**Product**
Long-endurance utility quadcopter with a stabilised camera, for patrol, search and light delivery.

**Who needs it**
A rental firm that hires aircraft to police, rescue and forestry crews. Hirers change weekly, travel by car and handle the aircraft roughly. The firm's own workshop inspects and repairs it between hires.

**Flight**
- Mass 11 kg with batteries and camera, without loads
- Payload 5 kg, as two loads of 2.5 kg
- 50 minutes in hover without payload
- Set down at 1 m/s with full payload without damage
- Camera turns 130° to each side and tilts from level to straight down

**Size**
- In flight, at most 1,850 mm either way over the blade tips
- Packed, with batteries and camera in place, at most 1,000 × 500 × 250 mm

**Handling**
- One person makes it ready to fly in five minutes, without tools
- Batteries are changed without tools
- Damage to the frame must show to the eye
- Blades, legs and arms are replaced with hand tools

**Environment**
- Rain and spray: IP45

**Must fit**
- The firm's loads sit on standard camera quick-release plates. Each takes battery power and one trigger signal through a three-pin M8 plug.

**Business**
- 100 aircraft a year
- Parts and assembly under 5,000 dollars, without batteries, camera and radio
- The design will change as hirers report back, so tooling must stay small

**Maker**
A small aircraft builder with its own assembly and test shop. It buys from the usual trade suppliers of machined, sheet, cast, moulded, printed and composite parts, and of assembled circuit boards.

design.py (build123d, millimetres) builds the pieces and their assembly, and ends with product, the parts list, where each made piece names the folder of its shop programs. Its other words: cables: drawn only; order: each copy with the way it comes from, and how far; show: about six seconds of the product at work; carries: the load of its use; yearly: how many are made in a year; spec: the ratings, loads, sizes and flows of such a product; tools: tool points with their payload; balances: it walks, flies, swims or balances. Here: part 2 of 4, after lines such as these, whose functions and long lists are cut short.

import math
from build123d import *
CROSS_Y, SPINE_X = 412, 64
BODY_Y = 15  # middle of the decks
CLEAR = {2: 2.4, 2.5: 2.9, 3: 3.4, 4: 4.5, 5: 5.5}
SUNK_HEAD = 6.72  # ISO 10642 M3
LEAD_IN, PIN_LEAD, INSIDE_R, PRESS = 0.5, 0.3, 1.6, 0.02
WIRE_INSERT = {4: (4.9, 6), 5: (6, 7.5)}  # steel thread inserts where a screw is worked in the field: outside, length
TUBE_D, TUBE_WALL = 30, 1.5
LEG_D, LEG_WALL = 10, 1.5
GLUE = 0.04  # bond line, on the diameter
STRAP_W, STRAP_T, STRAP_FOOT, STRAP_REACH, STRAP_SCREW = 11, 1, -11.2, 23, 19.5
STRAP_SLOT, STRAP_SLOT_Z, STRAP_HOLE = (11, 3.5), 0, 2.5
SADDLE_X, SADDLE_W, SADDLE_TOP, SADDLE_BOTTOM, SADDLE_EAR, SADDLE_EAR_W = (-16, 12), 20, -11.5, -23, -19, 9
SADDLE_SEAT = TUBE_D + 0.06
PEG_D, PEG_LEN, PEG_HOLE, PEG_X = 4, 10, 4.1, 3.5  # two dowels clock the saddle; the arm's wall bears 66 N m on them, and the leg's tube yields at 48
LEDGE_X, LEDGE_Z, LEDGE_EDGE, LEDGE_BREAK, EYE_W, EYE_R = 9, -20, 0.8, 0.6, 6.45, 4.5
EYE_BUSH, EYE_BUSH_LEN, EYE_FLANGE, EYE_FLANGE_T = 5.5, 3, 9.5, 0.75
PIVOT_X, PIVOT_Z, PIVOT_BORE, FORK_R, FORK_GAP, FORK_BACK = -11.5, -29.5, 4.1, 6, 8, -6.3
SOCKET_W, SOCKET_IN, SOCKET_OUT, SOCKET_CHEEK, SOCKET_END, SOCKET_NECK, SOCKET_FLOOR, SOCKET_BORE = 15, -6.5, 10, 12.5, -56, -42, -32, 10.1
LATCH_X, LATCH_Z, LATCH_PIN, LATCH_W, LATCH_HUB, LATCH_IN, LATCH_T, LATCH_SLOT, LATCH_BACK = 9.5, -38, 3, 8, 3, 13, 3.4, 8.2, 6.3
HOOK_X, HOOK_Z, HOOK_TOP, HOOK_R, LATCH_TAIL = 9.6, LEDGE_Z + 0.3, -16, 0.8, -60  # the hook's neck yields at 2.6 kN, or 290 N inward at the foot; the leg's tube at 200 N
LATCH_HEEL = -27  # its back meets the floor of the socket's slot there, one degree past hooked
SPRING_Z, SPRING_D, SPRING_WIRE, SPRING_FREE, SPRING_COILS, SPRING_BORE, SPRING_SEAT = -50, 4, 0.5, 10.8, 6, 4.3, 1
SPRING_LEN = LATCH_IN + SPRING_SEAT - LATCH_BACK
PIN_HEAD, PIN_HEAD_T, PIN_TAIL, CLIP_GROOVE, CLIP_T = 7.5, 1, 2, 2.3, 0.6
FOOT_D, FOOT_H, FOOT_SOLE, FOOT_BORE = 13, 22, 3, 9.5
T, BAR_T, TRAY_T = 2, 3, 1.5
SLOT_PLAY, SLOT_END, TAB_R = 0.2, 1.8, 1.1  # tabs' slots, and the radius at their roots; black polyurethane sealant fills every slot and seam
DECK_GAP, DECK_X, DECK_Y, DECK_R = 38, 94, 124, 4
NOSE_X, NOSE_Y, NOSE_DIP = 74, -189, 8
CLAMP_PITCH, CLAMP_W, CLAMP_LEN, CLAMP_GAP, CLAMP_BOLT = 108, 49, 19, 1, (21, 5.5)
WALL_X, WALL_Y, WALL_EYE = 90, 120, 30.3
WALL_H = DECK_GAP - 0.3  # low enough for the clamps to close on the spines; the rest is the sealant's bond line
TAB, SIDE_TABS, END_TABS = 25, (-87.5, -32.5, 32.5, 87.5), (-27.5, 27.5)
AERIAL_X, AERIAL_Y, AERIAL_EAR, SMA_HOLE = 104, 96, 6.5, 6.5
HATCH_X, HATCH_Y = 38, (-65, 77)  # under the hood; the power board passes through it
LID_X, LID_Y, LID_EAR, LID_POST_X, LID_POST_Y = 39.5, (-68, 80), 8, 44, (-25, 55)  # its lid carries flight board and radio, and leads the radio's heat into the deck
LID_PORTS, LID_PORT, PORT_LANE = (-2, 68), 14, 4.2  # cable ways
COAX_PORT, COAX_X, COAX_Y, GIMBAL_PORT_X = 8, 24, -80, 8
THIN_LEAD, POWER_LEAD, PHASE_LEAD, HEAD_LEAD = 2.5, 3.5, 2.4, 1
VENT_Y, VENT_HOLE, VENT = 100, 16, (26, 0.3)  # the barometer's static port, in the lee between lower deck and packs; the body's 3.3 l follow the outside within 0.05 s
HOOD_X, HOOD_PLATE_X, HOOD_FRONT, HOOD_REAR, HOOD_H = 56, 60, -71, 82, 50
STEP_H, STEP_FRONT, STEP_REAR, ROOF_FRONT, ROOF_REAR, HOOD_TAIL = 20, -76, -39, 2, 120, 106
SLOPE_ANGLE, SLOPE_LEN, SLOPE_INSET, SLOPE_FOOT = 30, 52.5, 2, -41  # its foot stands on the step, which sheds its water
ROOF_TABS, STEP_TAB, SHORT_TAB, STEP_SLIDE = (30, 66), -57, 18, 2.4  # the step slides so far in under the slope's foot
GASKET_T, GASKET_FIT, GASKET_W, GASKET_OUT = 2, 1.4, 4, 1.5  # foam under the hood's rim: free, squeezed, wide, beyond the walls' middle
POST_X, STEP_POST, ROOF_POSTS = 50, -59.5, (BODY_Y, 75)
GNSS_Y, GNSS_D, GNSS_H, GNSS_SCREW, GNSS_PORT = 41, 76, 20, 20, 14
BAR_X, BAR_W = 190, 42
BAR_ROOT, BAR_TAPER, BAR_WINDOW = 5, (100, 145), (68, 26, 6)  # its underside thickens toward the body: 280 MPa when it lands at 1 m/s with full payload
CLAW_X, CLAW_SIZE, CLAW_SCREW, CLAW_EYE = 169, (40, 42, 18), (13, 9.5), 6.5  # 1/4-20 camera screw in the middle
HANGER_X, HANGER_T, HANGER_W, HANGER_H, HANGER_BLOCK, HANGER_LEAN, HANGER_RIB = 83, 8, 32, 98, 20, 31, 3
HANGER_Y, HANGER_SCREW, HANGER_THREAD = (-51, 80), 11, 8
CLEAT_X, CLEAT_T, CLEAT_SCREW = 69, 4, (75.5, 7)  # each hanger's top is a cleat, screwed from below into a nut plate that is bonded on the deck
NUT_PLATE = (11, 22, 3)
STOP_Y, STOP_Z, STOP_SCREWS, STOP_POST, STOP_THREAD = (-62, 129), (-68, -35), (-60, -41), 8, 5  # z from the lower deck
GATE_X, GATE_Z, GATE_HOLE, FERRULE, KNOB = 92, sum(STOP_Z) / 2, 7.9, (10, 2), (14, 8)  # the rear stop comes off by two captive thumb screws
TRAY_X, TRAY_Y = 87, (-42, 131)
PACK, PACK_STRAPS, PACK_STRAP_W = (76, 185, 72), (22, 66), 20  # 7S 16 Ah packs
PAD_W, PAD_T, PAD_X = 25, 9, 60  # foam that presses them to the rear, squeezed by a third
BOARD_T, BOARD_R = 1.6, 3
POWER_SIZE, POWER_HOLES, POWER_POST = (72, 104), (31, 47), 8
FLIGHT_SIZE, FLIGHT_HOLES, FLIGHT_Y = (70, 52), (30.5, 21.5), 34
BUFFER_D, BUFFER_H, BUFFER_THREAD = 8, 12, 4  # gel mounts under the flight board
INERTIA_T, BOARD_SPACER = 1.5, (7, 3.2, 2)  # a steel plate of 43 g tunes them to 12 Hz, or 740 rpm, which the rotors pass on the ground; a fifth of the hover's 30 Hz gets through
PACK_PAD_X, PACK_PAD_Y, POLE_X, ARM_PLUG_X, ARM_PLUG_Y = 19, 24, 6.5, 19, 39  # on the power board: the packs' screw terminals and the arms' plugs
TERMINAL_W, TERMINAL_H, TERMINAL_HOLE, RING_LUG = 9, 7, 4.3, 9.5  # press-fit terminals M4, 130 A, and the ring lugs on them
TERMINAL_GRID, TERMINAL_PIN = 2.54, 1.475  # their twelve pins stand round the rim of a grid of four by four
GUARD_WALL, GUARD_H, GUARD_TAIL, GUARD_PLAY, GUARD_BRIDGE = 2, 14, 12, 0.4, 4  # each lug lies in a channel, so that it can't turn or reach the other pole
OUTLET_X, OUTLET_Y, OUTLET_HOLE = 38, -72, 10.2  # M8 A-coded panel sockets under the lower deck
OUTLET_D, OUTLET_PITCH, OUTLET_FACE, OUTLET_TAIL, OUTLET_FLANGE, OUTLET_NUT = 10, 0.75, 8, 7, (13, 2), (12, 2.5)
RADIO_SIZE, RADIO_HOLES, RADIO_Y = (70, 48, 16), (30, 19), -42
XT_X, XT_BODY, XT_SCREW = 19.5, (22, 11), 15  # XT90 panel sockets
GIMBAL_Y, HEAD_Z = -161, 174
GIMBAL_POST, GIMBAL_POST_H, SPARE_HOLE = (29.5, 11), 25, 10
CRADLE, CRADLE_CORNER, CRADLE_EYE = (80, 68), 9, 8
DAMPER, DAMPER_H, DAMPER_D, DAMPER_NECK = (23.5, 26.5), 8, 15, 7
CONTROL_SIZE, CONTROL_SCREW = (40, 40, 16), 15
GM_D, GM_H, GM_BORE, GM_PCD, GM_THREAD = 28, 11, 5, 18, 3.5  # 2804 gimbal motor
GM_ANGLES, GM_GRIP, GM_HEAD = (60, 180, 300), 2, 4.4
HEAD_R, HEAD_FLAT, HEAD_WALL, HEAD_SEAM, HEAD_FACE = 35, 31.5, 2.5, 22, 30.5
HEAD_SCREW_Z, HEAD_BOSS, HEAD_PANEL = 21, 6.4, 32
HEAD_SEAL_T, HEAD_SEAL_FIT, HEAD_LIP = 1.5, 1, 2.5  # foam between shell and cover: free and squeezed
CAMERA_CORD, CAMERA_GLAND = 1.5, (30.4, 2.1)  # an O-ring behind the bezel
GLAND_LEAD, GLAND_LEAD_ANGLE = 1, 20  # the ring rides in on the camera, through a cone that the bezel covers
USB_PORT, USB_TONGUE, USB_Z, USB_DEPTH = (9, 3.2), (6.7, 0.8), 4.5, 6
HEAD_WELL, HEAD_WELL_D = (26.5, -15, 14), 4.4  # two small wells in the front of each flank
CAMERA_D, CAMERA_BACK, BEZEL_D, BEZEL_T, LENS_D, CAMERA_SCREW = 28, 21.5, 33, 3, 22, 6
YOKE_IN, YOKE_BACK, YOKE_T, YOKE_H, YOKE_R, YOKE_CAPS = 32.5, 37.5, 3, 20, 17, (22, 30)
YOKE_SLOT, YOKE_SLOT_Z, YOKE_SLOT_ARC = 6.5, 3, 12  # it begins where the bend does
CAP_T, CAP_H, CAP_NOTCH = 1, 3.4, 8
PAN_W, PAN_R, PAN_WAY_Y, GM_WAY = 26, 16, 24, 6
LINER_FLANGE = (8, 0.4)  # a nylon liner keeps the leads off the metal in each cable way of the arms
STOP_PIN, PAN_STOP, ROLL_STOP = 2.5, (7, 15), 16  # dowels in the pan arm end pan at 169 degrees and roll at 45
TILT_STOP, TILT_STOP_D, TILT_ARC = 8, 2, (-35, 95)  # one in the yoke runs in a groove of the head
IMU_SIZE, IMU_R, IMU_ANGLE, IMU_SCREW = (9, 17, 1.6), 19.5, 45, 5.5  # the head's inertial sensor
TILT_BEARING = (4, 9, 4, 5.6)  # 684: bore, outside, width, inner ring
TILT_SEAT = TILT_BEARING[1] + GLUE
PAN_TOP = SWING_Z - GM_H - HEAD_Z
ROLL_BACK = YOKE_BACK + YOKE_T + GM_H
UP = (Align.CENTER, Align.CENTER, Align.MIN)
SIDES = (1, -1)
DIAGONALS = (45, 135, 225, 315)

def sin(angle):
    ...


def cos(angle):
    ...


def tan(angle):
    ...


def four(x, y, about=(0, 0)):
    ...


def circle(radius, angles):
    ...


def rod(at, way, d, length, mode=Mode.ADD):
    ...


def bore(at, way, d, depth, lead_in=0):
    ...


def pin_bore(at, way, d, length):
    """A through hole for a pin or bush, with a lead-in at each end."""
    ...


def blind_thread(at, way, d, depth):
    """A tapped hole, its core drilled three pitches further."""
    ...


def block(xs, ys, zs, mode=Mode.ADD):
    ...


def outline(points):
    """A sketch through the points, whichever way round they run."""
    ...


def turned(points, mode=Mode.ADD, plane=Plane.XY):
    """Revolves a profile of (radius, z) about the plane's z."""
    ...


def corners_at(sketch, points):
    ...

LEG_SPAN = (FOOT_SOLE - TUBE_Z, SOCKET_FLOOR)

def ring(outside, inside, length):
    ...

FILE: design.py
# ---------------------------------------------------------------- leg

def make_leg_strap():
    r = TUBE_D / 2
    with BuildPart() as strap:
        with BuildSketch(Plane.YZ) as section:
            Circle(r + STRAP_T)
            Rectangle(2 * (r + STRAP_T), -STRAP_FOOT, align=(Align.CENTER, Align.MAX))
            with Locations((0, STRAP_FOOT)):
                Rectangle(2 * STRAP_REACH, STRAP_T, align=(Align.CENTER, Align.MIN))
                Rectangle(2 * STRAP_REACH, r, align=(Align.CENTER, Align.MAX), mode=Mode.SUBTRACT)
            Circle(r, mode=Mode.SUBTRACT)
            Rectangle(TUBE_D, r, align=(Align.CENTER, Align.MAX), mode=Mode.SUBTRACT)
            fillet(corners_at(section, [(side * (r + STRAP_T), STRAP_FOOT + STRAP_T) for side in SIDES]), STRAP_T)
            fillet(corners_at(section, [(side * r, STRAP_FOOT) for side in SIDES]), 2 * STRAP_T)
        extrude(amount=STRAP_W / 2, both=True)
        bore((0, 0, 0), (0, 0, 1), STRAP_HOLE, TUBE_D)
        for side in SIDES:
            bore((0, side * STRAP_SCREW, STRAP_FOOT), (0, 0, 1), CLEAR[2.5], STRAP_T)
        with BuildSketch(Plane.XZ):
            with Locations((0, STRAP_SLOT_Z)):
                SlotOverall(*STRAP_SLOT, rotation=90)
        extrude(amount=TUBE_D, both=True, mode=Mode.SUBTRACT)
    return strap.part


def make_leg_saddle():
    inboard, outboard = SADDLE_X
    with BuildPart() as saddle:
        with BuildSketch(Plane.XZ) as side_view:  # with the ledge for the latch
            add(outline([(inboard, SADDLE_TOP), (inboard, SADDLE_BOTTOM), (outboard - LEDGE_EDGE, SADDLE_BOTTOM), (outboard, SADDLE_BOTTOM + LEDGE_EDGE),
                         (outboard, LEDGE_Z - LEDGE_BREAK), (outboard - LEDGE_BREAK, LEDGE_Z), (LEDGE_X, LEDGE_Z), (LEDGE_X, SADDLE_TOP)]))
        extrude(amount=SADDLE_W / 2, both=True)
        with BuildSketch(Plane.XY.offset(SADDLE_EAR)) as ears:
            SlotOverall(2 * STRAP_REACH, SADDLE_EAR_W, rotation=90)
            Rectangle(2 * LEDGE_X, SADDLE_W)
            fillet(corners_at(ears, four(SADDLE_EAR_W / 2, SADDLE_W / 2)), 2 * INSIDE_R)
        extrude(amount=SADDLE_TOP - SADDLE_EAR)
        with BuildSketch(Plane.XZ):
            with Locations((PIVOT_X, PIVOT_Z)):
                Circle(EYE_R)
                Rectangle(2 * EYE_R, SADDLE_BOTTOM - PIVOT_Z, align=(Align.CENTER, Align.MIN))
        extrude(amount=EYE_W / 2, both=True)
        bore((inboard, 0, 0), (1, 0, 0), SADDLE_SEAT, outboard - inboard)
        pin_bore((PIVOT_X, -EYE_W / 2, PIVOT_Z), (0, 1, 0), EYE_BUSH, EYE_W)
        for side in SIDES:
            bore((side * PEG_X, 0, SADDLE_BOTTOM), (0, 0, 1), PEG_D - PRESS, PEG_LEN, PIN_LEAD)
            bore((0, side * STRAP_SCREW, SADDLE_EAR), (0, 0, 1), 2.5, SADDLE_TOP - SADDLE_EAR)
    return saddle.part


def make_leg_socket():
    """Its top lands on the saddle; the heel behind the fork stops the fold."""
    heel = PIVOT_X - (SADDLE_BOTTOM - PIVOT_Z)
    with BuildPart() as socket:
        with BuildSketch(Plane.XZ) as side_view:
            add(outline([(FORK_BACK, SADDLE_BOTTOM), (PIVOT_X, PIVOT_Z + FORK_R), (PIVOT_X - FORK_R, PIVOT_Z), (heel, PIVOT_Z - 2), (heel, PIVOT_Z - 4), (PIVOT_X - 2, PIVOT_Z - 7),
                         (SOCKET_IN, LATCH_Z - 3), (SOCKET_IN, SOCKET_END), (SOCKET_OUT, SOCKET_END), (SOCKET_OUT, LATCH_Z - 7), (SOCKET_CHEEK, LATCH_Z - 3), (SOCKET_CHEEK, SADDLE_BOTTOM)]))
            with Locations((PIVOT_X, PIVOT_Z)):
                Circle(FORK_R)
            fillet(corners_at(side_view, [(SOCKET_IN, LATCH_Z - 3), (SOCKET_OUT, LATCH_Z - 7)]), 4)
        extrude(amount=SOCKET_W / 2, both=True)
        with BuildSketch(Plane.XY.offset(SOCKET_END)):  # the neck is round on its inboard side
            Rectangle(SOCKET_W + 1, SOCKET_W + 1, align=(Align.MAX, Align.CENTER))
            with Locations((SOCKET_IN + SOCKET_W / 2, 0)):
                Circle(SOCKET_W / 2, mode=Mode.SUBTRACT)
        extrude(amount=SOCKET_NECK - SOCKET_END, mode=Mode.SUBTRACT)
        block((heel, SOCKET_IN), (-FORK_GAP / 2, FORK_GAP / 2), (SOCKET_END, SADDLE_BOTTOM), Mode.SUBTRACT)
        with BuildSketch(Plane.YZ.offset(LATCH_BACK)):
            with Locations((0, SADDLE_BOTTOM)):
                SlotCenterToCenter(2 * (SADDLE_BOTTOM - LATCH_Z + LATCH_HUB), LATCH_SLOT, rotation=90)
        extrude(amount=SOCKET_CHEEK, mode=Mode.SUBTRACT)
        bore((0, 0, SOCKET_END), (0, 0, 1), SOCKET_BORE, SOCKET_FLOOR - SOCKET_END, LEAD_IN)
        pin_bore((PIVOT_X, -SOCKET_W / 2, PIVOT_Z), (0, 1, 0), PIVOT_BORE, SOCKET_W)
        pin_bore((LATCH_X, -SOCKET_W / 2, LATCH_Z), (0, 1, 0), LATCH_PIN, SOCKET_W)
        bore((LATCH_BACK, 0, SPRING_Z), (1, 0, 0), SPRING_BORE, SOCKET_OUT)
    return socket.part


def make_leg_latch():
    """The slope on its hook lets it ride over the ledge when the leg is let down; until then its heel keeps that slope in the ledge's way."""
    neck, inside, outside = SADDLE_X[1], LATCH_IN, LATCH_IN + LATCH_T
    web, back = [(neck, LATCH_HEEL), (inside, LATCH_Z - LATCH_HUB)], LATCH_X - LATCH_HUB
    with BuildPart() as latch:
        with BuildSketch(Plane.XZ) as side_view:
            add(outline([(HOOK_X, HOOK_Z), (neck, HOOK_Z), web[0], (back, LATCH_HEEL), (back, LATCH_Z), (LATCH_X, LATCH_Z - LATCH_HUB), web[1], (inside, SOCKET_END - 0.5),
                         (inside + 2, LATCH_TAIL), (outside + 1.5, LATCH_TAIL + 1), (outside, SOCKET_END), (outside, HOOK_Z - 1), (outside - 2.5, HOOK_TOP), (neck + 0.4, HOOK_TOP), (HOOK_X, HOOK_Z + 0.6)]))
            with Locations((LATCH_X, LATCH_Z)):
                Circle(LATCH_HUB)
            fillet(corners_at(side_view, web), INSIDE_R)
            fillet(corners_at(side_view, [(neck, HOOK_Z)]), HOOK_R)
        extrude(amount=LATCH_W / 2, both=True)
        pin_bore((LATCH_X, -LATCH_W / 2, LATCH_Z), (0, 1, 0), LATCH_PIN, LATCH_W)
        bore((inside, 0, SPRING_Z), (1, 0, 0), SPRING_BORE, SPRING_SEAT)
    return latch.part


# The latch's tail stops on the socket's lower corner.
_dx, _dz = SOCKET_OUT - LATCH_X, LATCH_Z - SOCKET_END
LATCH_SWING = round(math.degrees(math.asin((LATCH_IN - LATCH_X) / math.hypot(_dx, _dz)) - math.atan2(_dx, _dz)), 1)
PIN_SHANK = LATCH_PIN - 0.04
PIN_GROOVE = (-SOCKET_W - 0.1, -SOCKET_W - 0.1 - CLIP_T - 0.05)


def make_latch_pin():
    r, tip = PIN_SHANK / 2, -SOCKET_W - PIN_TAIL
    with BuildPart() as pin:
        turned([(0, PIN_HEAD_T), (PIN_HEAD / 2, PIN_HEAD_T), (PIN_HEAD / 2, 0), (r, 0), (r, PIN_GROOVE[0]), (CLIP_GROOVE / 2, PIN_GROOVE[0]),  # groove for DIN 6799 2.3
                (CLIP_GROOVE / 2, PIN_GROOVE[1]), (r, PIN_GROOVE[1]), (r, tip + 0.3), (r - 0.3, tip), (0, tip)])
    return pin.part


def make_leg_bush():
    r, flange = EYE_BUSH / 2, EYE_FLANGE / 2
    with BuildPart() as bush:
        turned([(0, EYE_FLANGE_T), (flange - PIN_LEAD, EYE_FLANGE_T), (flange, EYE_FLANGE_T - PIN_LEAD), (flange, 0), (r, 0), (r, EYE_FLANGE_T - EYE_BUSH_LEN), (0, EYE_FLANGE_T - EYE_BUSH_LEN)])
        bore((0, 0, EYE_FLANGE_T), (0, 0, -1), 4.04, EYE_BUSH_LEN)
    return bush.part


def make_latch_spring():
    return ring(SPRING_D, SPRING_D - 2 * SPRING_WIRE, SPRING_LEN)


def make_leg_tube():
    with BuildPart() as leg:
        with Locations((0, 0, LEG_SPAN[0])):
            add(ring(LEG_D, LEG_D - 2 * LEG_WALL, LEG_SPAN[1] - LEG_SPAN[0]))
    return leg.part


def make_foot():
    with BuildPart() as foot:
        Cylinder(FOOT_D / 2, FOOT_H, align=UP)
        fillet(foot.edges().sort_by(Axis.Z)[0], 2.5)
        bore((0, 0, FOOT_SOLE), (0, 0, 1), FOOT_BORE, FOOT_H)
    return foot.part


# ---------------------------------------------------------------- decks, hood and cage

CLAMPS = [(side * SPINE_X, BODY_Y + row * CLAMP_PITCH) for row in (-1, 0, 1) for side in SIDES]
DECK_BOLTS = [p for clamp in CLAMPS for p in four(*CLAMP_BOLT, clamp)]
BAR_SCREWS = [p for side in SIDES for p in four(*CLAMP_BOLT, (side * SPINE_X, BODY_Y))]
STEP_POSTS = [(side * POST_X, STEP_POST) for side in SIDES]
TALL_POSTS = [(side * POST_X, y) for y in ROOF_POSTS for side in SIDES]
GIMBAL_POSTS = four(*GIMBAL_POST, (0, GIMBAL_Y))
POWER_POSTS = four(*POWER_HOLES, (0, BODY_Y))
FLIGHT_POSTS = four(*FLIGHT_HOLES, (0, FLIGHT_Y))
RADIO_SCREWS = four(*RADIO_HOLES, (0, RADIO_Y))
LID_POSTS = [(side * LID_POST_X, y) for y in LID_POST_Y for side in SIDES]
HANGER_TOPS = [p for y in HANGER_Y for p in four(HANGER_X, HANGER_SCREW, (0, y))]
HANGER_FEET = [(x, y + HANGER_LEAN) for x, y in HANGER_TOPS]
CLEAT_SCREWS = [p for y in HANGER_Y for p in four(*CLEAT_SCREW, (0, y))]
CLAW_SCREWS = [p for side in SIDES for p in four(*CLAW_SCREW, (side * CLAW_X, BODY_Y))]
OUTLETS = [(side * OUTLET_X, OUTLET_Y) for side in SIDES]
GNSS_SCREWS = [(x, GNSS_Y + y) for x, y in circle(GNSS_SCREW, (90, 210, 330))]


def holes(points, d=CLEAR[3]):
    with Locations(*points):
        Circle(d / 2, mode=Mode.SUBTRACT)


def slots(points, tab=TAB, rotation=0):
    with Locations(*points):
        SlotOverall(tab + 2 * SLOT_END, T + SLOT_PLAY, rotation=rotation, mode=Mode.SUBTRACT)


def tabs(points, tab=TAB, rotation=0):
    """Tabs on an edge. The cutter's radius stays at each root and sinks into the slot, so that the wall has no hole."""
    with BuildSketch(mode=Mode.PRIVATE) as one:
        Rectangle(tab, 2 * T)
        Rectangle(tab + 2 * TAB_R, 2 * TAB_R)
        holes(four(tab / 2 + TAB_R, TAB_R), 2 * TAB_R)
    with Locations(*[Pos(*p) * Rot(0, 0, rotation) for p in points]):
        add(one.sketch)


def cut_wall_slots():
    slots([(side * WALL_X, BODY_Y + y) for side in SIDES for y in SIDE_TABS], rotation=90)
    slots([(x, BODY_Y + side * WALL_Y) for side in SIDES for x in END_TABS])
    holes(DECK_BOLTS)


def make_upper_deck():
    with BuildPart() as deck:
        with BuildSketch() as plan:
            with Locations((0, BODY_Y)):
                Rectangle(2 * DECK_X, 2 * DECK_Y)
            Rectangle(2 * NOSE_X, -NOSE_Y, align=(Align.CENTER, Align.MAX))
            fillet(plan.vertices(), DECK_R + 2)
            dip = 0.75 * NOSE_X
            radius = (dip ** 2 + NOSE_DIP ** 2) / (2 * NOSE_DIP)
            holes([(0, NOSE_Y + NOSE_DIP - radius)], 2 * radius)
            cut_wall_slots()
            holes([*STEP_POSTS, *TALL_POSTS, *GIMBAL_POSTS, *LID_POSTS])
            holes([(x, y + SPARE_HOLE) for x, y in GIMBAL_POSTS], CLEAR[2.5])
            with Locations((0, sum(HATCH_Y) / 2)):
                RectangleRounded(2 * HATCH_X, HATCH_Y[1] - HATCH_Y[0], DECK_R, mode=Mode.SUBTRACT)
        extrude(amount=T)
    return deck.part


def make_hatch_lid():
    with BuildPart() as lid:
        with BuildSketch() as plan:
            with Locations((0, sum(LID_Y) / 2)):
                RectangleRounded(2 * LID_X, LID_Y[1] - LID_Y[0], DECK_R)
            with Locations(*[(0, y) for y in LID_POST_Y]):
                SlotCenterToCenter(2 * LID_POST_X, LID_EAR)
            fillet(corners_at(plan, [p for y in LID_POST_Y for p in four(LID_X, LID_EAR / 2, (0, y))]), 3)
            holes([*LID_POSTS, *FLIGHT_POSTS, *RADIO_SCREWS])
            holes([(0, y) for y in LID_PORTS], LID_PORT)
        extrude(amount=T)
    return lid.part

def make_lower_deck():
    ears = four(AERIAL_X, AERIAL_Y, (0, BODY_Y))
    with BuildPart() as deck:
        with BuildSketch() as plan:
            with Locations((0, BODY_Y)):
                RectangleRounded(2 * DECK_X, 2 * DECK_Y, DECK_R)
            with Locations(*[(0, BODY_Y + side * AERIAL_Y) for side in SIDES]):
                SlotCenterToCenter(2 * AERIAL_X, 2 * AERIAL_EAR)
            fillet(corners_at(plan, [p for _, y in ears for p in four(DECK_X, AERIAL_EAR, (0, y))]), 9)
            cut_wall_slots()
            holes(ears, SMA_HOLE)
            holes([*CLEAT_SCREWS, *POWER_POSTS, *LID_POSTS])
            holes([(0, VENT_Y)], VENT_HOLE)
            holes([(side * COAX_X, COAX_Y) for side in SIDES], COAX_PORT)
            holes(OUTLETS, OUTLET_HOLE)
        extrude(amount=T)
    return deck.part


def add_wall(length, tab_places):
    """It stands on the lower deck; y = 0 is the plane of the tubes."""
    with Locations((0, -DECK_GAP / 2)):
        Rectangle(length, WALL_H, align=(Align.CENTER, Align.MIN))
    tabs([(x, y - DECK_GAP / 2) for x in tab_places for y in (0, WALL_H)])


def make_side_wall():
    with BuildPart() as wall:
        with BuildSketch():
            add_wall(2 * WALL_Y + T, SIDE_TABS)
        extrude(amount=T / 2, both=True)
    return wall.part


def end_wall_plan():
    with BuildSketch() as plan:
        add_wall(2 * WALL_X - T - SLOT_PLAY, END_TABS)
        holes([(side * SPINE_X, 0) for side in SIDES], WALL_EYE)
    return plan.sketch


def make_front_wall():
    with BuildPart() as wall:
        with BuildSketch():
            add(end_wall_plan())
            holes([(side * GIMBAL_PORT_X, 0) for side in SIDES], COAX_PORT)  # the gimbal's leads
        extrude(amount=T / 2, both=True)
    return wall.part


def make_rear_wall():
    with BuildPart() as wall:
        with BuildSketch():
            add(end_wall_plan())
            with Locations(*[(side * XT_X, 0) for side in SIDES]):  # battery sockets
                RectangleRounded(XT_BODY[0] + 0.4, XT_BODY[1] + 0.4, 2.2, mode=Mode.SUBTRACT)
            holes([(i * XT_X + j * XT_SCREW, 0) for i in SIDES for j in SIDES])
        extrude(amount=T / 2, both=True)
    return wall.part


# The middle of the hood's sloping panel: y, and height over the deck
SLOPE_MIDDLE = (SLOPE_FOOT + SLOPE_LEN / 2 * cos(SLOPE_ANGLE) - T / 2 * sin(SLOPE_ANGLE), STEP_H + T + SLOPE_LEN / 2 * sin(SLOPE_ANGLE) + T / 2 * cos(SLOPE_ANGLE))


def make_hood_side():
    front, rear = HOOD_FRONT - T / 2, HOOD_REAR + T
    knee = STEP_H + T + (STEP_REAR - SLOPE_FOOT) * tan(SLOPE_ANGLE) + (T + SLOPE_INSET) / cos(SLOPE_ANGLE)
    with BuildPart() as side:
        with BuildSketch() as plan:
            with BuildLine():
                Polyline((HOOD_TAIL, HOOD_H - 1.5), (HOOD_TAIL, HOOD_H), (STEP_REAR + (HOOD_H - knee) / tan(SLOPE_ANGLE), HOOD_H), (STEP_REAR, knee), (STEP_REAR, STEP_H), (front, STEP_H),
                         (front, GASKET_FIT), (rear, GASKET_FIT), (rear, 10))
                TangentArc((rear, 10), (HOOD_TAIL, HOOD_H - 1.5), tangent=(0, 1))
            make_face()
            fillet(corners_at(plan, [(STEP_REAR, STEP_H)]), TAB_R)
            tabs([(y, HOOD_H) for y in ROOF_TABS] + [(STEP_TAB, STEP_H)], SHORT_TAB)
            slots([SLOPE_MIDDLE], rotation=SLOPE_ANGLE)
        extrude(amount=T / 2, both=True)
    return side.part


def hood_end(height):
    with BuildPart() as panel:
        with BuildSketch():
            with Locations((0, GASKET_FIT)):
                Rectangle(2 * HOOD_X - T - SLOT_PLAY, height - GASKET_FIT, align=(Align.CENTER, Align.MIN))
            tabs([(x, height) for x in END_TABS])
        extrude(amount=T / 2, both=True)
    return panel.part


def make_hood_front():
    return hood_end(STEP_H)


def make_hood_rear():
    return hood_end(HOOD_H)


def make_hood_slope():
    with BuildPart() as panel:
        with BuildSketch():
            Rectangle(2 * HOOD_X - T, SLOPE_LEN)
            tabs([(side * (HOOD_X - T / 2), 0) for side in SIDES], rotation=90)
        extrude(amount=T / 2, both=True)
    return panel.part


def make_hood_step():
    with BuildPart() as panel:
        with BuildSketch():
            with Locations((0, STEP_FRONT)):
                RectangleRounded(2 * HOOD_PLATE_X, STEP_REAR - STEP_FRONT - TAB_R + SLOT_PLAY, 1.5, align=(Align.CENTER, Align.MIN))
            slots([(x, HOOD_FRONT) for x in END_TABS])
            slots([(side * HOOD_X, STEP_TAB + STEP_SLIDE / 2) for side in SIDES], SHORT_TAB + STEP_SLIDE, 90)
            holes(STEP_POSTS)
        extrude(amount=T)
    return panel.part


def make_hood_roof():
    with BuildPart() as panel:
        with BuildSketch():
            with Locations((0, ROOF_FRONT)):
                RectangleRounded(2 * HOOD_PLATE_X, ROOF_REAR - ROOF_FRONT, DECK_R, align=(Align.CENTER, Align.MIN))
            slots([(x, HOOD_REAR) for x in END_TABS])
            slots([(side * HOOD_X, y) for side in SIDES for y in ROOF_TABS], SHORT_TAB, 90)
            holes([*TALL_POSTS, *GNSS_SCREWS])
            holes([(0, GNSS_Y)], GNSS_PORT)
        extrude(amount=T)
    return panel.part


def make_hood_gasket():
    width, length = 2 * (HOOD_X + GASKET_OUT), HOOD_REAR - HOOD_FRONT + 2 * GASKET_OUT + 1.5
    with BuildPart() as gasket:
        with BuildSketch():
            with Locations((0, (HOOD_FRONT + HOOD_REAR + 0.5) / 2)):
                RectangleRounded(width, length, 1)
                RectangleRounded(width - 2 * GASKET_W, length - 2 * GASKET_W, 1, mode=Mode.SUBTRACT)
        extrude(amount=GASKET_T)
    return gasket.part


def cross_bar_plan():
    with BuildSketch() as plan:
        with Locations((0, BODY_Y)):
            RectangleRounded(2 * BAR_X, BAR_W, DECK_R)
            RectangleRounded(*BAR_WINDOW, mode=Mode.SUBTRACT)
        holes(CLAW_SCREWS, CLEAR[4])
        holes([(side * CLAW_X, BODY_Y) for side in SIDES], CLAW_EYE)
    return plan.sketch


def make_cross_bar():
    """A leaf spring, flat on top."""
    with BuildPart() as bar:
        extrude(cross_bar_plan(), BAR_ROOT)
        for side in SIDES:
            taper = outline([(side * BAR_TAPER[0], 0), (side * BAR_X, 0), (side * BAR_X, BAR_ROOT - BAR_T), (side * BAR_TAPER[1], BAR_ROOT - BAR_T)])
            extrude(Plane.XZ * taper, 2 * BAR_W, both=True, mode=Mode.SUBTRACT)
        for x, y in BAR_SCREWS:
            bore((x, y, 0), (0, 0, 1), CLEAR[3], BAR_ROOT)
    return bar.part


def window(points):
    """The opening that is left between ribs along the lines through the points."""
    with BuildSketch() as opening:
        add(outline(points))
        offset(amount=-HANGER_RIB / 2, kind=Kind.INTERSECTION)
        fillet(opening.vertices(), INSIDE_R)
    return opening.sketch


def hanger(end):
    """A lattice leg of the cage, drawn flat: x to the rear from the middle of its top, y up from the deck. end 0 is the front one, 1 the rear."""
    half, rib, top, foot = HANGER_W / 2, (HANGER_W - HANGER_RIB - 1) / 2, -HANGER_BLOCK, HANGER_BLOCK - HANGER_H
    way, stop, (low, high) = (-1, 1)[end], STOP_Y[end] - HANGER_Y[end], STOP_Z

    def lean(x, y):
        return (x + HANGER_LEAN * (y - top) / (foot - top), y)

    left = [lean(-rib, y) for y in (top, top + 0.4 * (foot - top), foot)]
    right = [lean(rib, y) for y in (top, top + 0.62 * (foot - top), foot)]
    with BuildPart() as leg:
        with BuildSketch() as plan:
            add(outline([(-half, -CLEAT_T), (half, -CLEAT_T), (half, top), lean(half, foot), (HANGER_LEAN + half, -HANGER_H), (HANGER_LEAN - half, -HANGER_H), lean(-half, foot), (-half, top)]))
            add(outline([(stop, high), (stop, low), lean(0, low), lean(0, high)]))  # seat of the end plate
            hollows = [lean(way * half, low), lean(way * half, high), (half, top), lean(-half, foot)]
            fillet(corners_at(plan, hollows), INSIDE_R)
            for cell in ([left[0], right[0], left[1]], [right[0], right[1], left[1]], [left[1], right[1], left[2]], [right[1], right[2], left[2]]):
                add(window(cell), mode=Mode.SUBTRACT)
            post, deep = stop - way * STOP_POST, (low + 1.5, high - 1.5)[end]
            meets = top + (post - way * rib) * (foot - top) / HANGER_LEAN
            add(window([(post, deep), lean(way * rib, deep), (post, meets)]), mode=Mode.SUBTRACT)
            for x, y, inward, high in ((0, -CLEAT_T, -1, HANGER_BLOCK - CLEAT_T), (HANGER_LEAN, -HANGER_H, 1, HANGER_BLOCK)):
                with Locations((x, y + inward * (HANGER_THREAD + high - HANGER_RIB / 2) / 2)):
                    RectangleRounded(HANGER_W - 2 * HANGER_RIB + 1, high - HANGER_THREAD - HANGER_RIB / 2, INSIDE_R, mode=Mode.SUBTRACT)
                with Locations((x, y + inward * HANGER_THREAD)):
                    RectangleRounded(HANGER_SCREW + 2, 2 * (HANGER_THREAD - HANGER_RIB), INSIDE_R, mode=Mode.SUBTRACT)
        extrude(amount=HANGER_T / 2, both=True)
        for side in SIDES:
            bore((side * HANGER_SCREW, -CLEAT_T, 0), (0, -1, 0), 3, HANGER_THREAD + 2)
            bore((HANGER_LEAN + side * HANGER_SCREW, -HANGER_H, 0), (0, 1, 0), 3, HANGER_THREAD + 2)
        if end:
            bore((stop, GATE_Z, 0), (-way, 0, 0), WIRE_INSERT[4][0], STOP_POST + HANGER_RIB)
        else:
            for y in STOP_SCREWS:
                blind_thread((stop, y, 0), (-way, 0, 0), 3, STOP_THREAD)
    return leg.part


def make_front_hanger():
    return hanger(0)


def make_rear_hanger():
    return hanger(1)


def cleat_plan():
    with BuildSketch() as plan:
        with Locations((CLEAT_X, 0)):
            RectangleRounded(HANGER_X + HANGER_T / 2 - CLEAT_X, HANGER_W, 1, align=(Align.MIN, Align.CENTER))
        holes([(CLEAT_SCREW[0], side * CLEAT_SCREW[1]) for side in SIDES])
    return plan.sketch


def make_hanger_cleat():
    with BuildPart() as cleat:
        extrude(cleat_plan(), CLEAT_T)
        for side in SIDES:
            bore((HANGER_X, side * HANGER_SCREW, CLEAT_T), (0, 0, -1), CLEAR[3], CLEAT_T, (SUNK_HEAD - CLEAR[3]) / 2)
    return cleat.part


def nut_plate_plan():
    with BuildSketch() as plan:
        with Locations((CLEAT_X, 0)):
            RectangleRounded(*NUT_PLATE[:2], 2, align=(Align.MIN, Align.CENTER))
    return plan.sketch


def make_nut_plate():
    with BuildPart() as plate:
        extrude(nut_plate_plan(), NUT_PLATE[2])
        for side in SIDES:
            bore((CLEAT_SCREW[0], side * CLEAT_SCREW[1], 0), (0, 0, 1), 3, NUT_PLATE[2])
    return plate.part


def make_end_plate():
    with BuildPart() as plate:
        with BuildSketch():
            with Locations((0, sum(STOP_Z) / 2)):
                RectangleRounded(2 * TRAY_X, STOP_Z[1] - STOP_Z[0], 3)
            holes([(side * HANGER_X, z) for side in SIDES for z in STOP_SCREWS])
        extrude(amount=T / 2, both=True)
    return plate.part


def make_battery_gate():
    with BuildPart() as gate:
        with BuildSketch():
            with Locations((0, GATE_Z)):
                RectangleRounded(2 * GATE_X, STOP_Z[1] - STOP_Z[0], 3)
            holes([(side * HANGER_X, GATE_Z) for side in SIDES], GATE_HOLE)
        extrude(amount=T)
    return gate.part


def make_gate_ferrule():
    with BuildPart() as ferrule:
        rod((0, 0, 0), (0, 0, 1), *FERRULE)
        rod((0, 0, 0), (0, 0, -1), GATE_HOLE + PRESS, T - 0.2)
        bore((0, 0, -T), (0, 0, 1), 4.1, T + FERRULE[1])
    return ferrule.part


GATE_SCREW = FERRULE[1] + T + WIRE_INSERT[4][1]


def make_gate_screw():
    with BuildPart() as screw:
        rod((0, 0, 0), (0, 0, 1), *KNOB)
        chamfer(screw.edges().filter_by(GeomType.CIRCLE), 0.8)
        rod((0, 0, 0), (0, 0, -1), 4, GATE_SCREW)
    return screw.part


def make_tray():
    with BuildPart() as tray:
        with BuildSketch():
            with Locations((0, sum(TRAY_Y) / 2)):
                RectangleRounded(2 * TRAY_X, TRAY_Y[1] - TRAY_Y[0], DECK_R)
            holes(HANGER_FEET)
            slots([(side * (PACK[0] + 0.5), y) for side in SIDES for y in PACK_STRAPS], PACK_STRAP_W + 1, 90)
        extrude(amount=TRAY_T)
    return tray.part


TERMINAL_PINS = [(TERMINAL_GRID * (i - 1.5), TERMINAL_GRID * (j - 1.5)) for i in range(4) for j in range(4) if {i, j} & {0, 3}]


def board(size, screws, terminals=()):
    with BuildPart() as laminate:
        with BuildSketch():
            RectangleRounded(*size, BOARD_R)
            holes(four(*screws), 3.2)
            for x, y in terminals:
                holes([(x, y)], TERMINAL_HOLE)
                holes([(x + u, y + v) for u, v in TERMINAL_PINS], TERMINAL_PIN)
        extrude(amount=BOARD_T)
    return laminate.part


def make_power_board():
    return board(POWER_SIZE, POWER_HOLES, [(side * PACK_PAD_X + pole * POLE_X, PACK_PAD_Y) for side in SIDES for pole in SIDES])


def make_flight_board():
    return board(FLIGHT_SIZE, FLIGHT_HOLES)


def make_inertia_plate():
    with BuildPart() as plate:
        with BuildSketch():
            RectangleRounded(*FLIGHT_SIZE, BOARD_R)
            holes(four(*FLIGHT_HOLES))
        extrude(amount=INERTIA_T)
    return plate.part


def make_terminal_guard():
    """Stands round one pack's two terminals. Its front wall and its tails bridge the parts next to them."""
    body, lug = (TERMINAL_W + GUARD_PLAY) / 2, (RING_LUG + 2 * GUARD_PLAY) / 2
    half, front = POLE_X + lug + GUARD_WALL, -lug - GUARD_WALL / 2
    with BuildPart() as guard:
        block((-half, half), (-body, body), (0, GUARD_H))
        block((-half, half), (front, GUARD_TAIL), (GUARD_BRIDGE, GUARD_H))
        for x in (POLE_X, -POLE_X):
            block((x - body, x + body), (-body, GUARD_TAIL), (0, GUARD_H), Mode.SUBTRACT)
            block((x - lug, x + lug), (-lug, GUARD_TAIL), (TERMINAL_H - LEAD_IN, GUARD_H), Mode.SUBTRACT)
    return guard.part


# ---------------------------------------------------------------- gimbal

GM_SCREWS = circle(GM_PCD / 2, GM_ANGLES)
# Each motor's plane: the back of its stator, z toward its rotor
PAN_PLANE = Plane((0, 0, PAN_TOP + GM_H), x_dir=(0, 1, 0), z_dir=(0, 0, -1))
ROLL_PLANE = Plane((0, ROLL_BACK, 0), x_dir=(-1, 0, 0), z_dir=(0, -1, 0))
TILT_PLANE = Plane((-YOKE_IN, 0, 0), x_dir=(0, 1, 0), z_dir=(1, 0, 0))


def cut_motor_seat(plane, rotor, grip=YOKE_T, sunk=0):
    """Screw holes and cable way for a gimbal motor's rotor or stator."""
    z, way = (GM_H, plane.z_dir) if rotor else (0, -plane.z_dir)
    bore(plane.from_local_coords((0, 0, z)), way, GM_WAY, grip + sunk)
    for x, y in GM_SCREWS:
        at = plane.from_local_coords((x, y, z))
        bore(at, way, CLEAR[2], grip)
        if sunk:
            bore(at + way * grip, way, GM_HEAD, sunk)


def cradle_plan():
    with BuildSketch() as plan:
        Rectangle(*CRADLE)
        chamfer(plan.vertices(), CRADLE_CORNER)
        fillet(plan.vertices(), 3)
        holes(four(*DAMPER), DAMPER_NECK)
        holes([(0, 0)], CRADLE_EYE)
    return plan.sketch


def make_cradle_plate():
    with BuildPart() as plate:
        with BuildSketch():
            add(cradle_plan())
            holes([*four(*GIMBAL_POST), (CONTROL_SCREW, 0), (-CONTROL_SCREW, 0)])
        extrude(amount=T)
    return plate.part


def make_swing_plate():
    with BuildPart() as plate:
        with BuildSketch():
            add(cradle_plan())
            with Locations((0, CRADLE[1] / 2), (0, -CRADLE[1] / 2)):
                RectangleRounded(DAMPER[0], CRADLE[1] - 1.5 * GM_D, 6, mode=Mode.SUBTRACT)
            holes([*((y, x) for x, y in GM_SCREWS), (-PAN_STOP[0], -PAN_STOP[1])], CLEAR[2])
        extrude(amount=T)
    return plate.part


def make_pan_arm():
    """Bent from aluminium sheet, like the yoke: the head sags 0.04 on it, and rings at about 55 Hz, above the motors' loops."""
    back = ROLL_BACK + YOKE_T
    with BuildPart() as arm:
        with BuildSketch(Plane.YZ) as side_view:
            Polygon((0, PAN_TOP), (0, PAN_TOP - YOKE_T), (ROLL_BACK, PAN_TOP - YOKE_T), (ROLL_BACK, 0), (back, 0), (back, PAN_TOP), align=None)
            fillet(corners_at(side_view, [(back, PAN_TOP)]), PAN_R + YOKE_T)
            fillet(corners_at(side_view, [(ROLL_BACK, PAN_TOP - YOKE_T)]), PAN_R)
        extrude(amount=PAN_W / 2, both=True)
        rod((0, 0, PAN_TOP), (0, 0, -1), PAN_W, YOKE_T)
        rod((0, ROLL_BACK, 0), (0, 1, 0), PAN_W, YOKE_T)
        cut_motor_seat(PAN_PLANE, True)
        cut_motor_seat(ROLL_PLANE, False)
        bore((0, PAN_WAY_Y, PAN_TOP), (0, 0, -1), GM_WAY, YOKE_T)
        bore((*PAN_STOP, PAN_TOP), (0, 0, -1), STOP_PIN - PRESS, YOKE_T, PIN_LEAD)
        bore((0, back, ROLL_STOP), (0, -1, 0), STOP_PIN - PRESS, YOKE_T, PIN_LEAD)
    return arm.part


def make_yoke():
    outer = YOKE_IN + YOKE_T
    with BuildPart() as yoke:
        with BuildSketch():
            RectangleRounded(2 * outer, 2 * (YOKE_BACK + YOKE_T), YOKE_R + YOKE_T)
            RectangleRounded(2 * YOKE_IN, 2 * YOKE_BACK, YOKE_R, mode=Mode.SUBTRACT)
            split(bisect_by=Plane.XZ, keep=Keep.BOTTOM)
        extrude(amount=YOKE_H / 2, both=True)
        rod((0, YOKE_BACK, 0), (0, 1, 0), GM_D, YOKE_T)
        for side, d in zip(SIDES, YOKE_CAPS):
            rod((side * YOKE_IN, 0, 0), (side, 0, 0), d, YOKE_T)
        for side in SIDES:
            centre = Vector(side * (YOKE_IN - YOKE_R), YOKE_BACK - YOKE_R, YOKE_SLOT_Z)
            for angle in (0, YOKE_SLOT_ARC):
                way = Vector(side * cos(angle), sin(angle), 0)
                bore(centre + way * (YOKE_R - 1), way, YOKE_SLOT, YOKE_T + 2)
            across = Plane(centre + Vector(side * (YOKE_R + YOKE_T / 2), 0, 0), x_dir=(1, 0, 0), z_dir=(0, 1, 0))
            revolve(across * outline([(i * YOKE_T, j * YOKE_SLOT / 2) for i, j in ((1, 1), (-1, 1), (-1, -1), (1, -1))]), Axis(centre, (0, 0, side)), YOKE_SLOT_ARC, mode=Mode.SUBTRACT)
        cut_motor_seat(ROLL_PLANE, True)
        cut_motor_seat(TILT_PLANE, False)
        bore((outer, 0, 0), (-1, 0, 0), TILT_BEARING[0] + GLUE, YOKE_T, PIN_LEAD)
        bore((outer, TILT_STOP, 0), (-1, 0, 0), TILT_STOP_D - PRESS, YOKE_T, PIN_LEAD)
    return yoke.part


def make_way_liner():
    with BuildPart() as liner:
        rod((0, 0, 0), (0, 0, 1), *LINER_FLANGE)
        rod((0, 0, 0), (0, 0, -1), GM_WAY - GLUE, YOKE_T - 0.2)
        bore((0, 0, LINER_FLANGE[1]), (0, 0, -1), GM_BORE, 2 * YOKE_T)
    return liner.part


def make_yoke_cap():
    """Hides the tilt motor's screws and the leads, which come in by its notch."""
    d = YOKE_CAPS[1] - 2
    with BuildPart() as cap:
        rod((0, 0, -YOKE_T), (0, 0, -1), d, CAP_H)
        bore((0, 0, -YOKE_T), (0, 0, -1), d - 4 * CAP_T, CAP_H - CAP_T)
        for x, y in circle(d / 2 - 1.6 * CAP_T, DIAGONALS):
            bore((x, y, -YOKE_T - CAP_H), (0, 0, 1), 1.2, CAP_T / 2)
        block((0, d), (-CAP_NOTCH / 2, CAP_NOTCH / 2), (-YOKE_T, CAP_T - CAP_H - YOKE_T), Mode.SUBTRACT)
    return cap.part


# The inertial sensor lies on the head's inner wall, beside the tilt motor: x outward from the tilt axis, z off the wall
IMU_PLANE = Plane((GM_H + GM_GRIP - YOKE_IN, IMU_R * cos(IMU_ANGLE), IMU_R * sin(IMU_ANGLE)), x_dir=(0, cos(IMU_ANGLE), sin(IMU_ANGLE)), z_dir=(1, 0, 0))
IMU_SCREWS = [(0, side * IMU_SCREW) for side in SIDES]


def make_head_sensor():
    with BuildPart() as sensor:
        with BuildSketch():
            RectangleRounded(*IMU_SIZE[:2], 2)
            holes(IMU_SCREWS, CLEAR[2])
        extrude(amount=IMU_SIZE[2])
        Box(4, 4, IMU_SIZE[2] + 1, align=UP)
    return sensor.part


def ball(radius, xs, mode=Mode.ADD):
    """The slice of a sphere between two x."""
    ends = [(x, math.sqrt(radius ** 2 - x ** 2)) for x in xs]
    with BuildSketch() as half:
        with BuildLine():
            Polyline(ends[0], (xs[0], 0), (xs[1], 0), ends[1])
            RadiusArc(*ends, radius)
        make_face()
    revolve(half.sketch, Axis.X, mode=mode)


def cut_head_wells(side):
    x, y, z = HEAD_WELL
    for way in SIDES:
        bore((side * x, y, way * z), (0, -1, 0), HEAD_WELL_D, HEAD_R)
        bore((side * x, y, way * z), (0, 1, 0), 2, 1.5)


HEAD_RIM = HEAD_SEAM - HEAD_SEAL_FIT
HEAD_MOUTH, HEAD_SEAM_R = (math.sqrt(r ** 2 - HEAD_SEAM ** 2) for r in (HEAD_R - HEAD_WALL, HEAD_R))


def make_head_shell():
    inner, well = HEAD_R - HEAD_WALL, GM_H - YOKE_IN
    with BuildPart() as panel:  # sunk panel on the brow
        block((-HEAD_PANEL / 2, HEAD_PANEL / 2), (-HEAD_R, -3), (HEAD_SCREW_Z + 1, HEAD_R))
        ball(HEAD_R - 1.2, (-HEAD_SEAM, HEAD_SEAM), Mode.SUBTRACT)
    with BuildPart() as room:
        ball(inner, (well + GM_GRIP, HEAD_SEAM - HEAD_LIP))
        rod((HEAD_SEAM, 0, 0), (-1, 0, 0), 2 * HEAD_MOUTH, HEAD_LIP)
        block((-HEAD_R, HEAD_R), (-HEAD_R, HEAD_WALL + 1 - HEAD_FACE), (-HEAD_R, HEAD_R), Mode.SUBTRACT)
        bore((0, CAMERA_BACK, 0), (0, 1, 0), 3.5 * CAMERA_SCREW, HEAD_R)
        for side in SIDES:
            block((HEAD_SEAM - 8, HEAD_R), (-HEAD_BOSS / 2, HEAD_BOSS / 2), (side * (HEAD_SCREW_Z - HEAD_BOSS / 2), side * HEAD_R), Mode.SUBTRACT)
    with BuildPart() as shell:
        ball(HEAD_R, (-HEAD_FLAT, HEAD_RIM))
        block((-HEAD_R, HEAD_R), (-HEAD_R, -HEAD_FACE), (-HEAD_R, HEAD_R), Mode.SUBTRACT)
        add(panel.part, mode=Mode.SUBTRACT)
        add(room.part, mode=Mode.SUBTRACT)
        turned([(HEAD_SEAM_R + r, -HEAD_SEAM - x) for r, x in ((-0.6, 0), (2, 0), (2, 0.6), (-1, 0.6))], Mode.SUBTRACT, Plane.YZ)
        cut_head_wells(-1)
        bore((well, 0, 0), (-1, 0, 0), GM_D + 0.8, GM_H)
        cut_motor_seat(TILT_PLANE, True, GM_GRIP, GM_GRIP)
        for x, y in IMU_SCREWS:
            bore(IMU_PLANE.from_local_coords((x, y, 0)), (-1, 0, 0), 1.7, 6.5)
        bore((0, 0, 0), (0, -1, 0), CAMERA_D + 0.4, HEAD_R)
        bore((0, -HEAD_FACE, 0), (0, 1, 0), *CAMERA_GLAND)
        with Locations(Plane((0, -HEAD_FACE, 0), z_dir=(0, 1, 0))):  # lead-in for the O-ring
            Cone(CAMERA_GLAND[0] / 2 + GLAND_LEAD * tan(GLAND_LEAD_ANGLE), CAMERA_GLAND[0] / 2, GLAND_LEAD, align=UP, mode=Mode.SUBTRACT)
        for side in SIDES:
            rod((HEAD_RIM, 0, side * HEAD_SCREW_Z), (1, 0, 0), HEAD_BOSS - 1, HEAD_SEAL_FIT)  # the cover stops on these
            bore((0, CAMERA_BACK, side * CAMERA_SCREW), (0, 1, 0), CLEAR[2], GM_GRIP)
            bore((0, CAMERA_BACK + GM_GRIP, side * CAMERA_SCREW), (0, 1, 0), GM_HEAD, HEAD_R)
            bore((HEAD_SEAM, 0, side * HEAD_SCREW_Z), (-1, 0, 0), 1.7, 6.5)
    return shell.part


def make_head_cover():
    _, outside, width, _ = TILT_BEARING
    with BuildPart() as cover:
        ball(HEAD_R, (HEAD_SEAM, HEAD_FLAT))
        with BuildSketch(Plane.YZ.offset(HEAD_SEAM)):  # lip that centres it
            Circle(HEAD_MOUTH - 0.3)
            Circle(HEAD_MOUTH - 1.8, mode=Mode.SUBTRACT)
            Rectangle(HEAD_BOSS + 1, 2 * HEAD_R, mode=Mode.SUBTRACT)
        extrude(amount=-HEAD_LIP)
        turned([(TILT_STOP + 3, HEAD_SEAM), (HEAD_SCREW_Z - 4, HEAD_SEAM), (HEAD_SCREW_Z - 6, HEAD_FLAT - HEAD_WALL), (TILT_STOP + 3, HEAD_FLAT - HEAD_WALL)], Mode.SUBTRACT, Plane.YZ)
        with BuildSketch(Plane.YZ.offset(HEAD_FLAT)):  # groove for the stop pin
            with BuildLine(mode=Mode.PRIVATE) as path:
                CenterArc((0, 0), TILT_STOP, -TILT_ARC[1], TILT_ARC[1] - TILT_ARC[0])
            SlotArc(path.wire(), TILT_STOP_D + 0.6)
        extrude(amount=-HEAD_WALL, mode=Mode.SUBTRACT)
        cut_head_wells(1)
        bore((HEAD_FLAT, 0, 0), (-1, 0, 0), TILT_SEAT, width)
        bore((HEAD_FLAT, 0, 0), (-1, 0, 0), outside - 2, width + 1.5)
        for side in SIDES:
            bore((HEAD_SEAM, 0, side * HEAD_SCREW_Z), (1, 0, 0), CLEAR[2], GM_GRIP)
            bore((HEAD_SEAM + GM_GRIP, 0, side * HEAD_SCREW_Z), (1, 0, 0), 4.8, HEAD_R)
    return cover.part


def make_head_gasket():
    return ring(2 * HEAD_SEAM_R, 2 * HEAD_MOUTH, HEAD_SEAL_T)


HEAD_LEADS = circle(HEAD_LEAD, (270, 90, 0))


def make_head_plug():
    """Shuts the head behind the tilt motor's hollow shaft, and grips its three leads."""
    with BuildPart() as plug:
        rod((0, 0, 0), (0, 0, 1), GM_WAY + 2, LEAD_IN)
        rod((0, 0, 0), (0, 0, -1), GM_WAY + 0.4, GM_GRIP - 0.1)
        for x, y in HEAD_LEADS:
            bore((x, y, -GM_GRIP), (0, 0, 1), HEAD_LEAD, 2 * GM_GRIP)
    return plug.part


def make_gimbal_stator():
    with BuildPart() as stator:
        turned([(4, 0), (GM_D / 2, 0), (GM_D / 2, 3), (GM_D / 2 - 2.5, 3), (GM_D / 2 - 2.5, GM_H - 4.4), (4, GM_H - 4.4)])
        for x, y in GM_SCREWS:
            bore((x, y, 0), (0, 0, 1), 2, GM_THREAD)
    return stator.part


def make_gimbal_rotor():
    with BuildPart() as rotor:
        turned([(GM_BORE / 2, 0.5), (3.98, 0.5), (3.98, GM_H - 4), (GM_D / 2 - 2.2, GM_H - 4), (GM_D / 2 - 2.2, 3.4), (GM_D / 2, 3.4), (GM_D / 2, GM_H), (GM_BORE / 2, GM_H)])
        for x, y in GM_SCREWS:
            bore((x, y, GM_H), (0, 0, -1), 2, GM_THREAD)
    return rotor.part


def make_camera():
    front = -HEAD_FACE - BEZEL_T
    with BuildPart() as camera:
        rod((0, CAMERA_BACK, 0), (0, -1, 0), CAMERA_D, CAMERA_BACK + HEAD_FACE)
        rod((0, -HEAD_FACE, 0), (0, -1, 0), BEZEL_D, BEZEL_T)
        bore((0, front, 0), (0, 1, 0), LENS_D, BEZEL_T + 1, 2.5)
        for side in SIDES:
            bore((0, CAMERA_BACK, side * CAMERA_SCREW), (0, -1, 0), 2, 4)
    return camera.part


def make_lens():
    with BuildPart() as lens:
        rod((0, 1 - HEAD_FACE, 0), (0, -1, 0), LENS_D, 1.5)
    return lens.part


def make_damper():
    r, neck = DAMPER_D / 2, DAMPER_NECK / 2
    with BuildPart() as damper:
        with BuildSketch(Plane.XZ):
            with BuildLine():
                Polyline((neck + 1.5, 0), (neck, 0), (neck, -T), (neck + 1.5, -T), (neck + 1, -T - 1.5), (0, -T - 1.5), (0, DAMPER_H + T + 11), (2, DAMPER_H + T + 11), (2.2, DAMPER_H + T + 3),
                         (neck + 1.5, DAMPER_H + T + 1), (neck + 1.5, DAMPER_H + T), (neck, DAMPER_H + T), (neck, DAMPER_H), (neck + 1.5, DAMPER_H))
                ThreePointArc((neck + 1.5, DAMPER_H), (r, DAMPER_H / 2), (neck + 1.5, 0))
            make_face()
        revolve(axis=Axis.Z)
        bore((0, 0, -T - 1.5), (0, 0, 1), DAMPER_NECK - 3, DAMPER_H + T)
    return damper.part


# ---------------------------------------------------------------- bought units

def housing(size, screws, radius=3):
    with BuildPart() as unit:
        with BuildSketch():
            RectangleRounded(*size[:2], radius)
        extrude(amount=size[2])
        chamfer(unit.edges().group_by(Axis.Z)[-1], 1.5)
        for x, y in screws:
            bore((x, y, 0), (0, 0, 1), 3, 6)
    return unit.part


CONTROL_SCREWS = [(side * CONTROL_SCREW, 0) for side in SIDES]

def make_gimbal_controller():
    with BuildPart() as unit:
        add(housing(CONTROL_SIZE, CONTROL_SCREWS))
        with BuildSketch(Plane.XZ.offset(CONTROL_SIZE[1] / 2)):  # USB-C
            with Locations((0, USB_Z)):
                SlotOverall(*USB_PORT)
        extrude(amount=-USB_DEPTH, mode=Mode.SUBTRACT)
        with BuildSketch(Plane.XY.offset(CONTROL_SIZE[2] / 2)):  # seam of its case
            Rectangle(*CONTROL_SIZE[:2])
            RectangleRounded(CONTROL_SIZE[0] - 0.8, CONTROL_SIZE[1] - 0.8, 2.6, mode=Mode.SUBTRACT)
        extrude(amount=0.5, mode=Mode.SUBTRACT)
    return unit.part


def make_port_plug():
    """A sleeve, shut at its outer end, that goes over the socket's tongue; its wall is squeezed by a seventh."""
    with BuildPart() as plug:
        for size, depth, mode in (([side + 0.4 for side in USB_PORT], USB_DEPTH - LEAD_IN, Mode.ADD), (USB_TONGUE, USB_DEPTH - 2, Mode.SUBTRACT)):
            with BuildSketch(Plane.XZ.offset(CONTROL_SIZE[1] / 2 - USB_DEPTH)):
                with Locations((0, USB_Z)):
                    SlotOverall(*size)
            extrude(amount=depth, mode=mode)
    return plug.part


def make_vent():
    with BuildPart() as patch:
        rod((0, 0, 0), (0, 0, 1), *VENT)
    return patch.part


def make_radio():
    return housing(RADIO_SIZE, four(*RADIO_HOLES))


def make_receiver():
    r = GNSS_D / 2
    with BuildPart() as puck:
        with BuildSketch(Plane.XZ):
            with BuildLine():
                Polyline((0, GNSS_H), (0, 0), (r - 6, 0))
                ThreePointArc((r - 6, 0), (r - 1.6, 3.4), (r, 9))
                Spline((r, 9), (r - 7, GNSS_H - 3), (0, GNSS_H), tangents=((0, 1), (-1, 0)))
            make_face()
        revolve(axis=Axis.Z)
        with BuildSketch(Plane.XY.offset(5)):  # a light window in each side
            with Locations((r, 0), (-r, 0)):
                Rectangle(5, 4)
        extrude(amount=GNSS_H, mode=Mode.SUBTRACT)
        bore((0, 8 - r, GNSS_H - 3.5), (0, 0, 1), 6, 4)  # the motor-enable button lies sunk
        for x, y in GNSS_SCREWS:
            bore((x, y - GNSS_Y, 0), (0, 0, 1), 3, 6)
    return puck.part


def make_claw():
    """Quick-release base for camera plates, hung upside down: its dovetail faces the ground."""
    width, length, height = CLAW_SIZE
    with BuildPart() as base:
        with BuildSketch() as plan:
            Rectangle(width, length)
            chamfer(plan.vertices(), 6)
        extrude(amount=-height)
        chamfer(base.edges().group_by(Axis.Z)[0], 1)
        extrude(Plane.XZ.offset(length / 2 - 8) * outline([(-11, -height), (11, -height), (13, 4 - height), (-13, 4 - height)]), length, dir=(0, 1, 0), mode=Mode.SUBTRACT)
        bore((0, 0, 0), (0, 0, -1), 5.1, 8)
        for x, y in four(*CLAW_SCREW):
            bore((x, y, 0), (0, 0, -1), 4, 7)
    return base.part


def make_claw_button():
    with BuildPart() as button:
        with BuildSketch(Plane.XZ.offset(CLAW_SIZE[1] / 2)):
            with Locations((0, -CLAW_SIZE[2] / 2)):
                RectangleRounded(15, 7, 1.5)
        extrude(amount=2.5)
        for side in SIDES:  # its two screws
            rod((side * 4.5, -CLAW_SIZE[1] / 2 - 2.5, -CLAW_SIZE[2] / 2), (0, -1, 0), 2.2, 0.3)
    return button.part


SMA_D, SMA_PITCH, SMA_LEN, SMA_NUT = 6.35, 0.706, 10, 2  # 1/4-36
AERIAL_D, AERIAL_KNEE, AERIAL_LEN = 11, 28, 170


def hexagon(across, height, z=0):
    with BuildSketch(Plane.XY.offset(z)) as section:
        RegularPolygon(across / 2, 6, major_radius=False)
    extrude(section.sketch, height)


def make_aerial_socket():
    with BuildPart() as socket:
        hexagon(8, -2.5)
        turned([(0, SMA_LEN), (SMA_D / 2, SMA_LEN), (SMA_D / 2, -2), (2.2, -2), (2.2, -8), (1.4, -14), (0, -14)])
    return socket.part


def make_aerial_nut():
    with BuildPart() as nut:
        hexagon(8, SMA_NUT)
        bore((0, 0, 0), (0, 0, 1), SMA_D, SMA_NUT)
    return nut.part


def make_aerial():
    """A rod aerial, its knee folded to the rear."""
    r = AERIAL_D / 2
    with BuildPart() as aerial:
        turned([(0, 0), (r - 0.8, 0), (r - 0.8, 3), (r, 3.5), (r, AERIAL_KNEE - 6), (r - 1.5, AERIAL_KNEE - 5), (r - 1.5, AERIAL_KNEE), (0, AERIAL_KNEE)])
        turned([(0, -r), (r - 1.5, -r), (r + 0.3, -r + 2), (r + 0.3, 0.45 * AERIAL_LEN), (2.6, AERIAL_LEN - 1.5), (1.5, AERIAL_LEN), (0, AERIAL_LEN)],
               plane=Plane((0, 0, AERIAL_KNEE), z_dir=(0, 1, 0)))
        for side in SIDES:  # the knee's pin
            bore((side * (r - 0.5), 0, AERIAL_KNEE), (side, 0, 0), 2.5, r)
        bore((0, 0, 0), (0, 0, 1), SMA_D, SMA_LEN - T - SMA_NUT)
    return aerial.part


def make_payload_outlet():
    """Its flange bears on z = 0; the plug comes from above."""
    with BuildPart() as outlet:
        rod((0, 0, -OUTLET_TAIL), (0, 0, 1), OUTLET_D, OUTLET_TAIL + OUTLET_FACE)
        rod((0, 0, 0), (0, 0, -1), *OUTLET_FLANGE)
        bore((0, 0, OUTLET_FACE), (0, 0, -1), 8, OUTLET_FACE - 1)
        rod((0, 0, 0), (0, 0, 1), 5.4, OUTLET_FACE - 0.5)
        for x, y in circle(1.7, (30, 150, 270)):
            bore((x, y, OUTLET_FACE), (0, 0, -1), 1, OUTLET_FACE - 1)
    return outlet.part


def make_battery():
    with BuildPart() as pack:
        Box(*PACK, align=UP)
        fillet(pack.edges().filter_by(Axis.Y), 4)
    return pack.part


def make_pack_strap():
    with BuildPart() as strap:
        with BuildSketch(Plane.XZ):
            with Locations((0, (PACK[2] - TRAY_T) / 2)):
                RectangleRounded(2 * PACK[0] + 2, PACK[2] + TRAY_T + 2, 1.5)
                RectangleRounded(2 * PACK[0], PACK[2] + TRAY_T, 0.5, mode=Mode.SUBTRACT)
        extrude(amount=PACK_STRAP_W / 2, both=True)
    return strap.part


def make_pack_pad():
    with BuildPart() as pad:
        Box(PAD_W, PAD_W, PAD_T, align=UP)
    return pad.part


def make_flight_mount():
    with BuildPart() as buffer:
        Cylinder(BUFFER_D / 2, BUFFER_H, align=UP)
        for z, way in ((0, 1), (BUFFER_H, -1)):
            bore((0, 0, z), (0, 0, way), 3, BUFFER_THREAD)
    return buffer.part
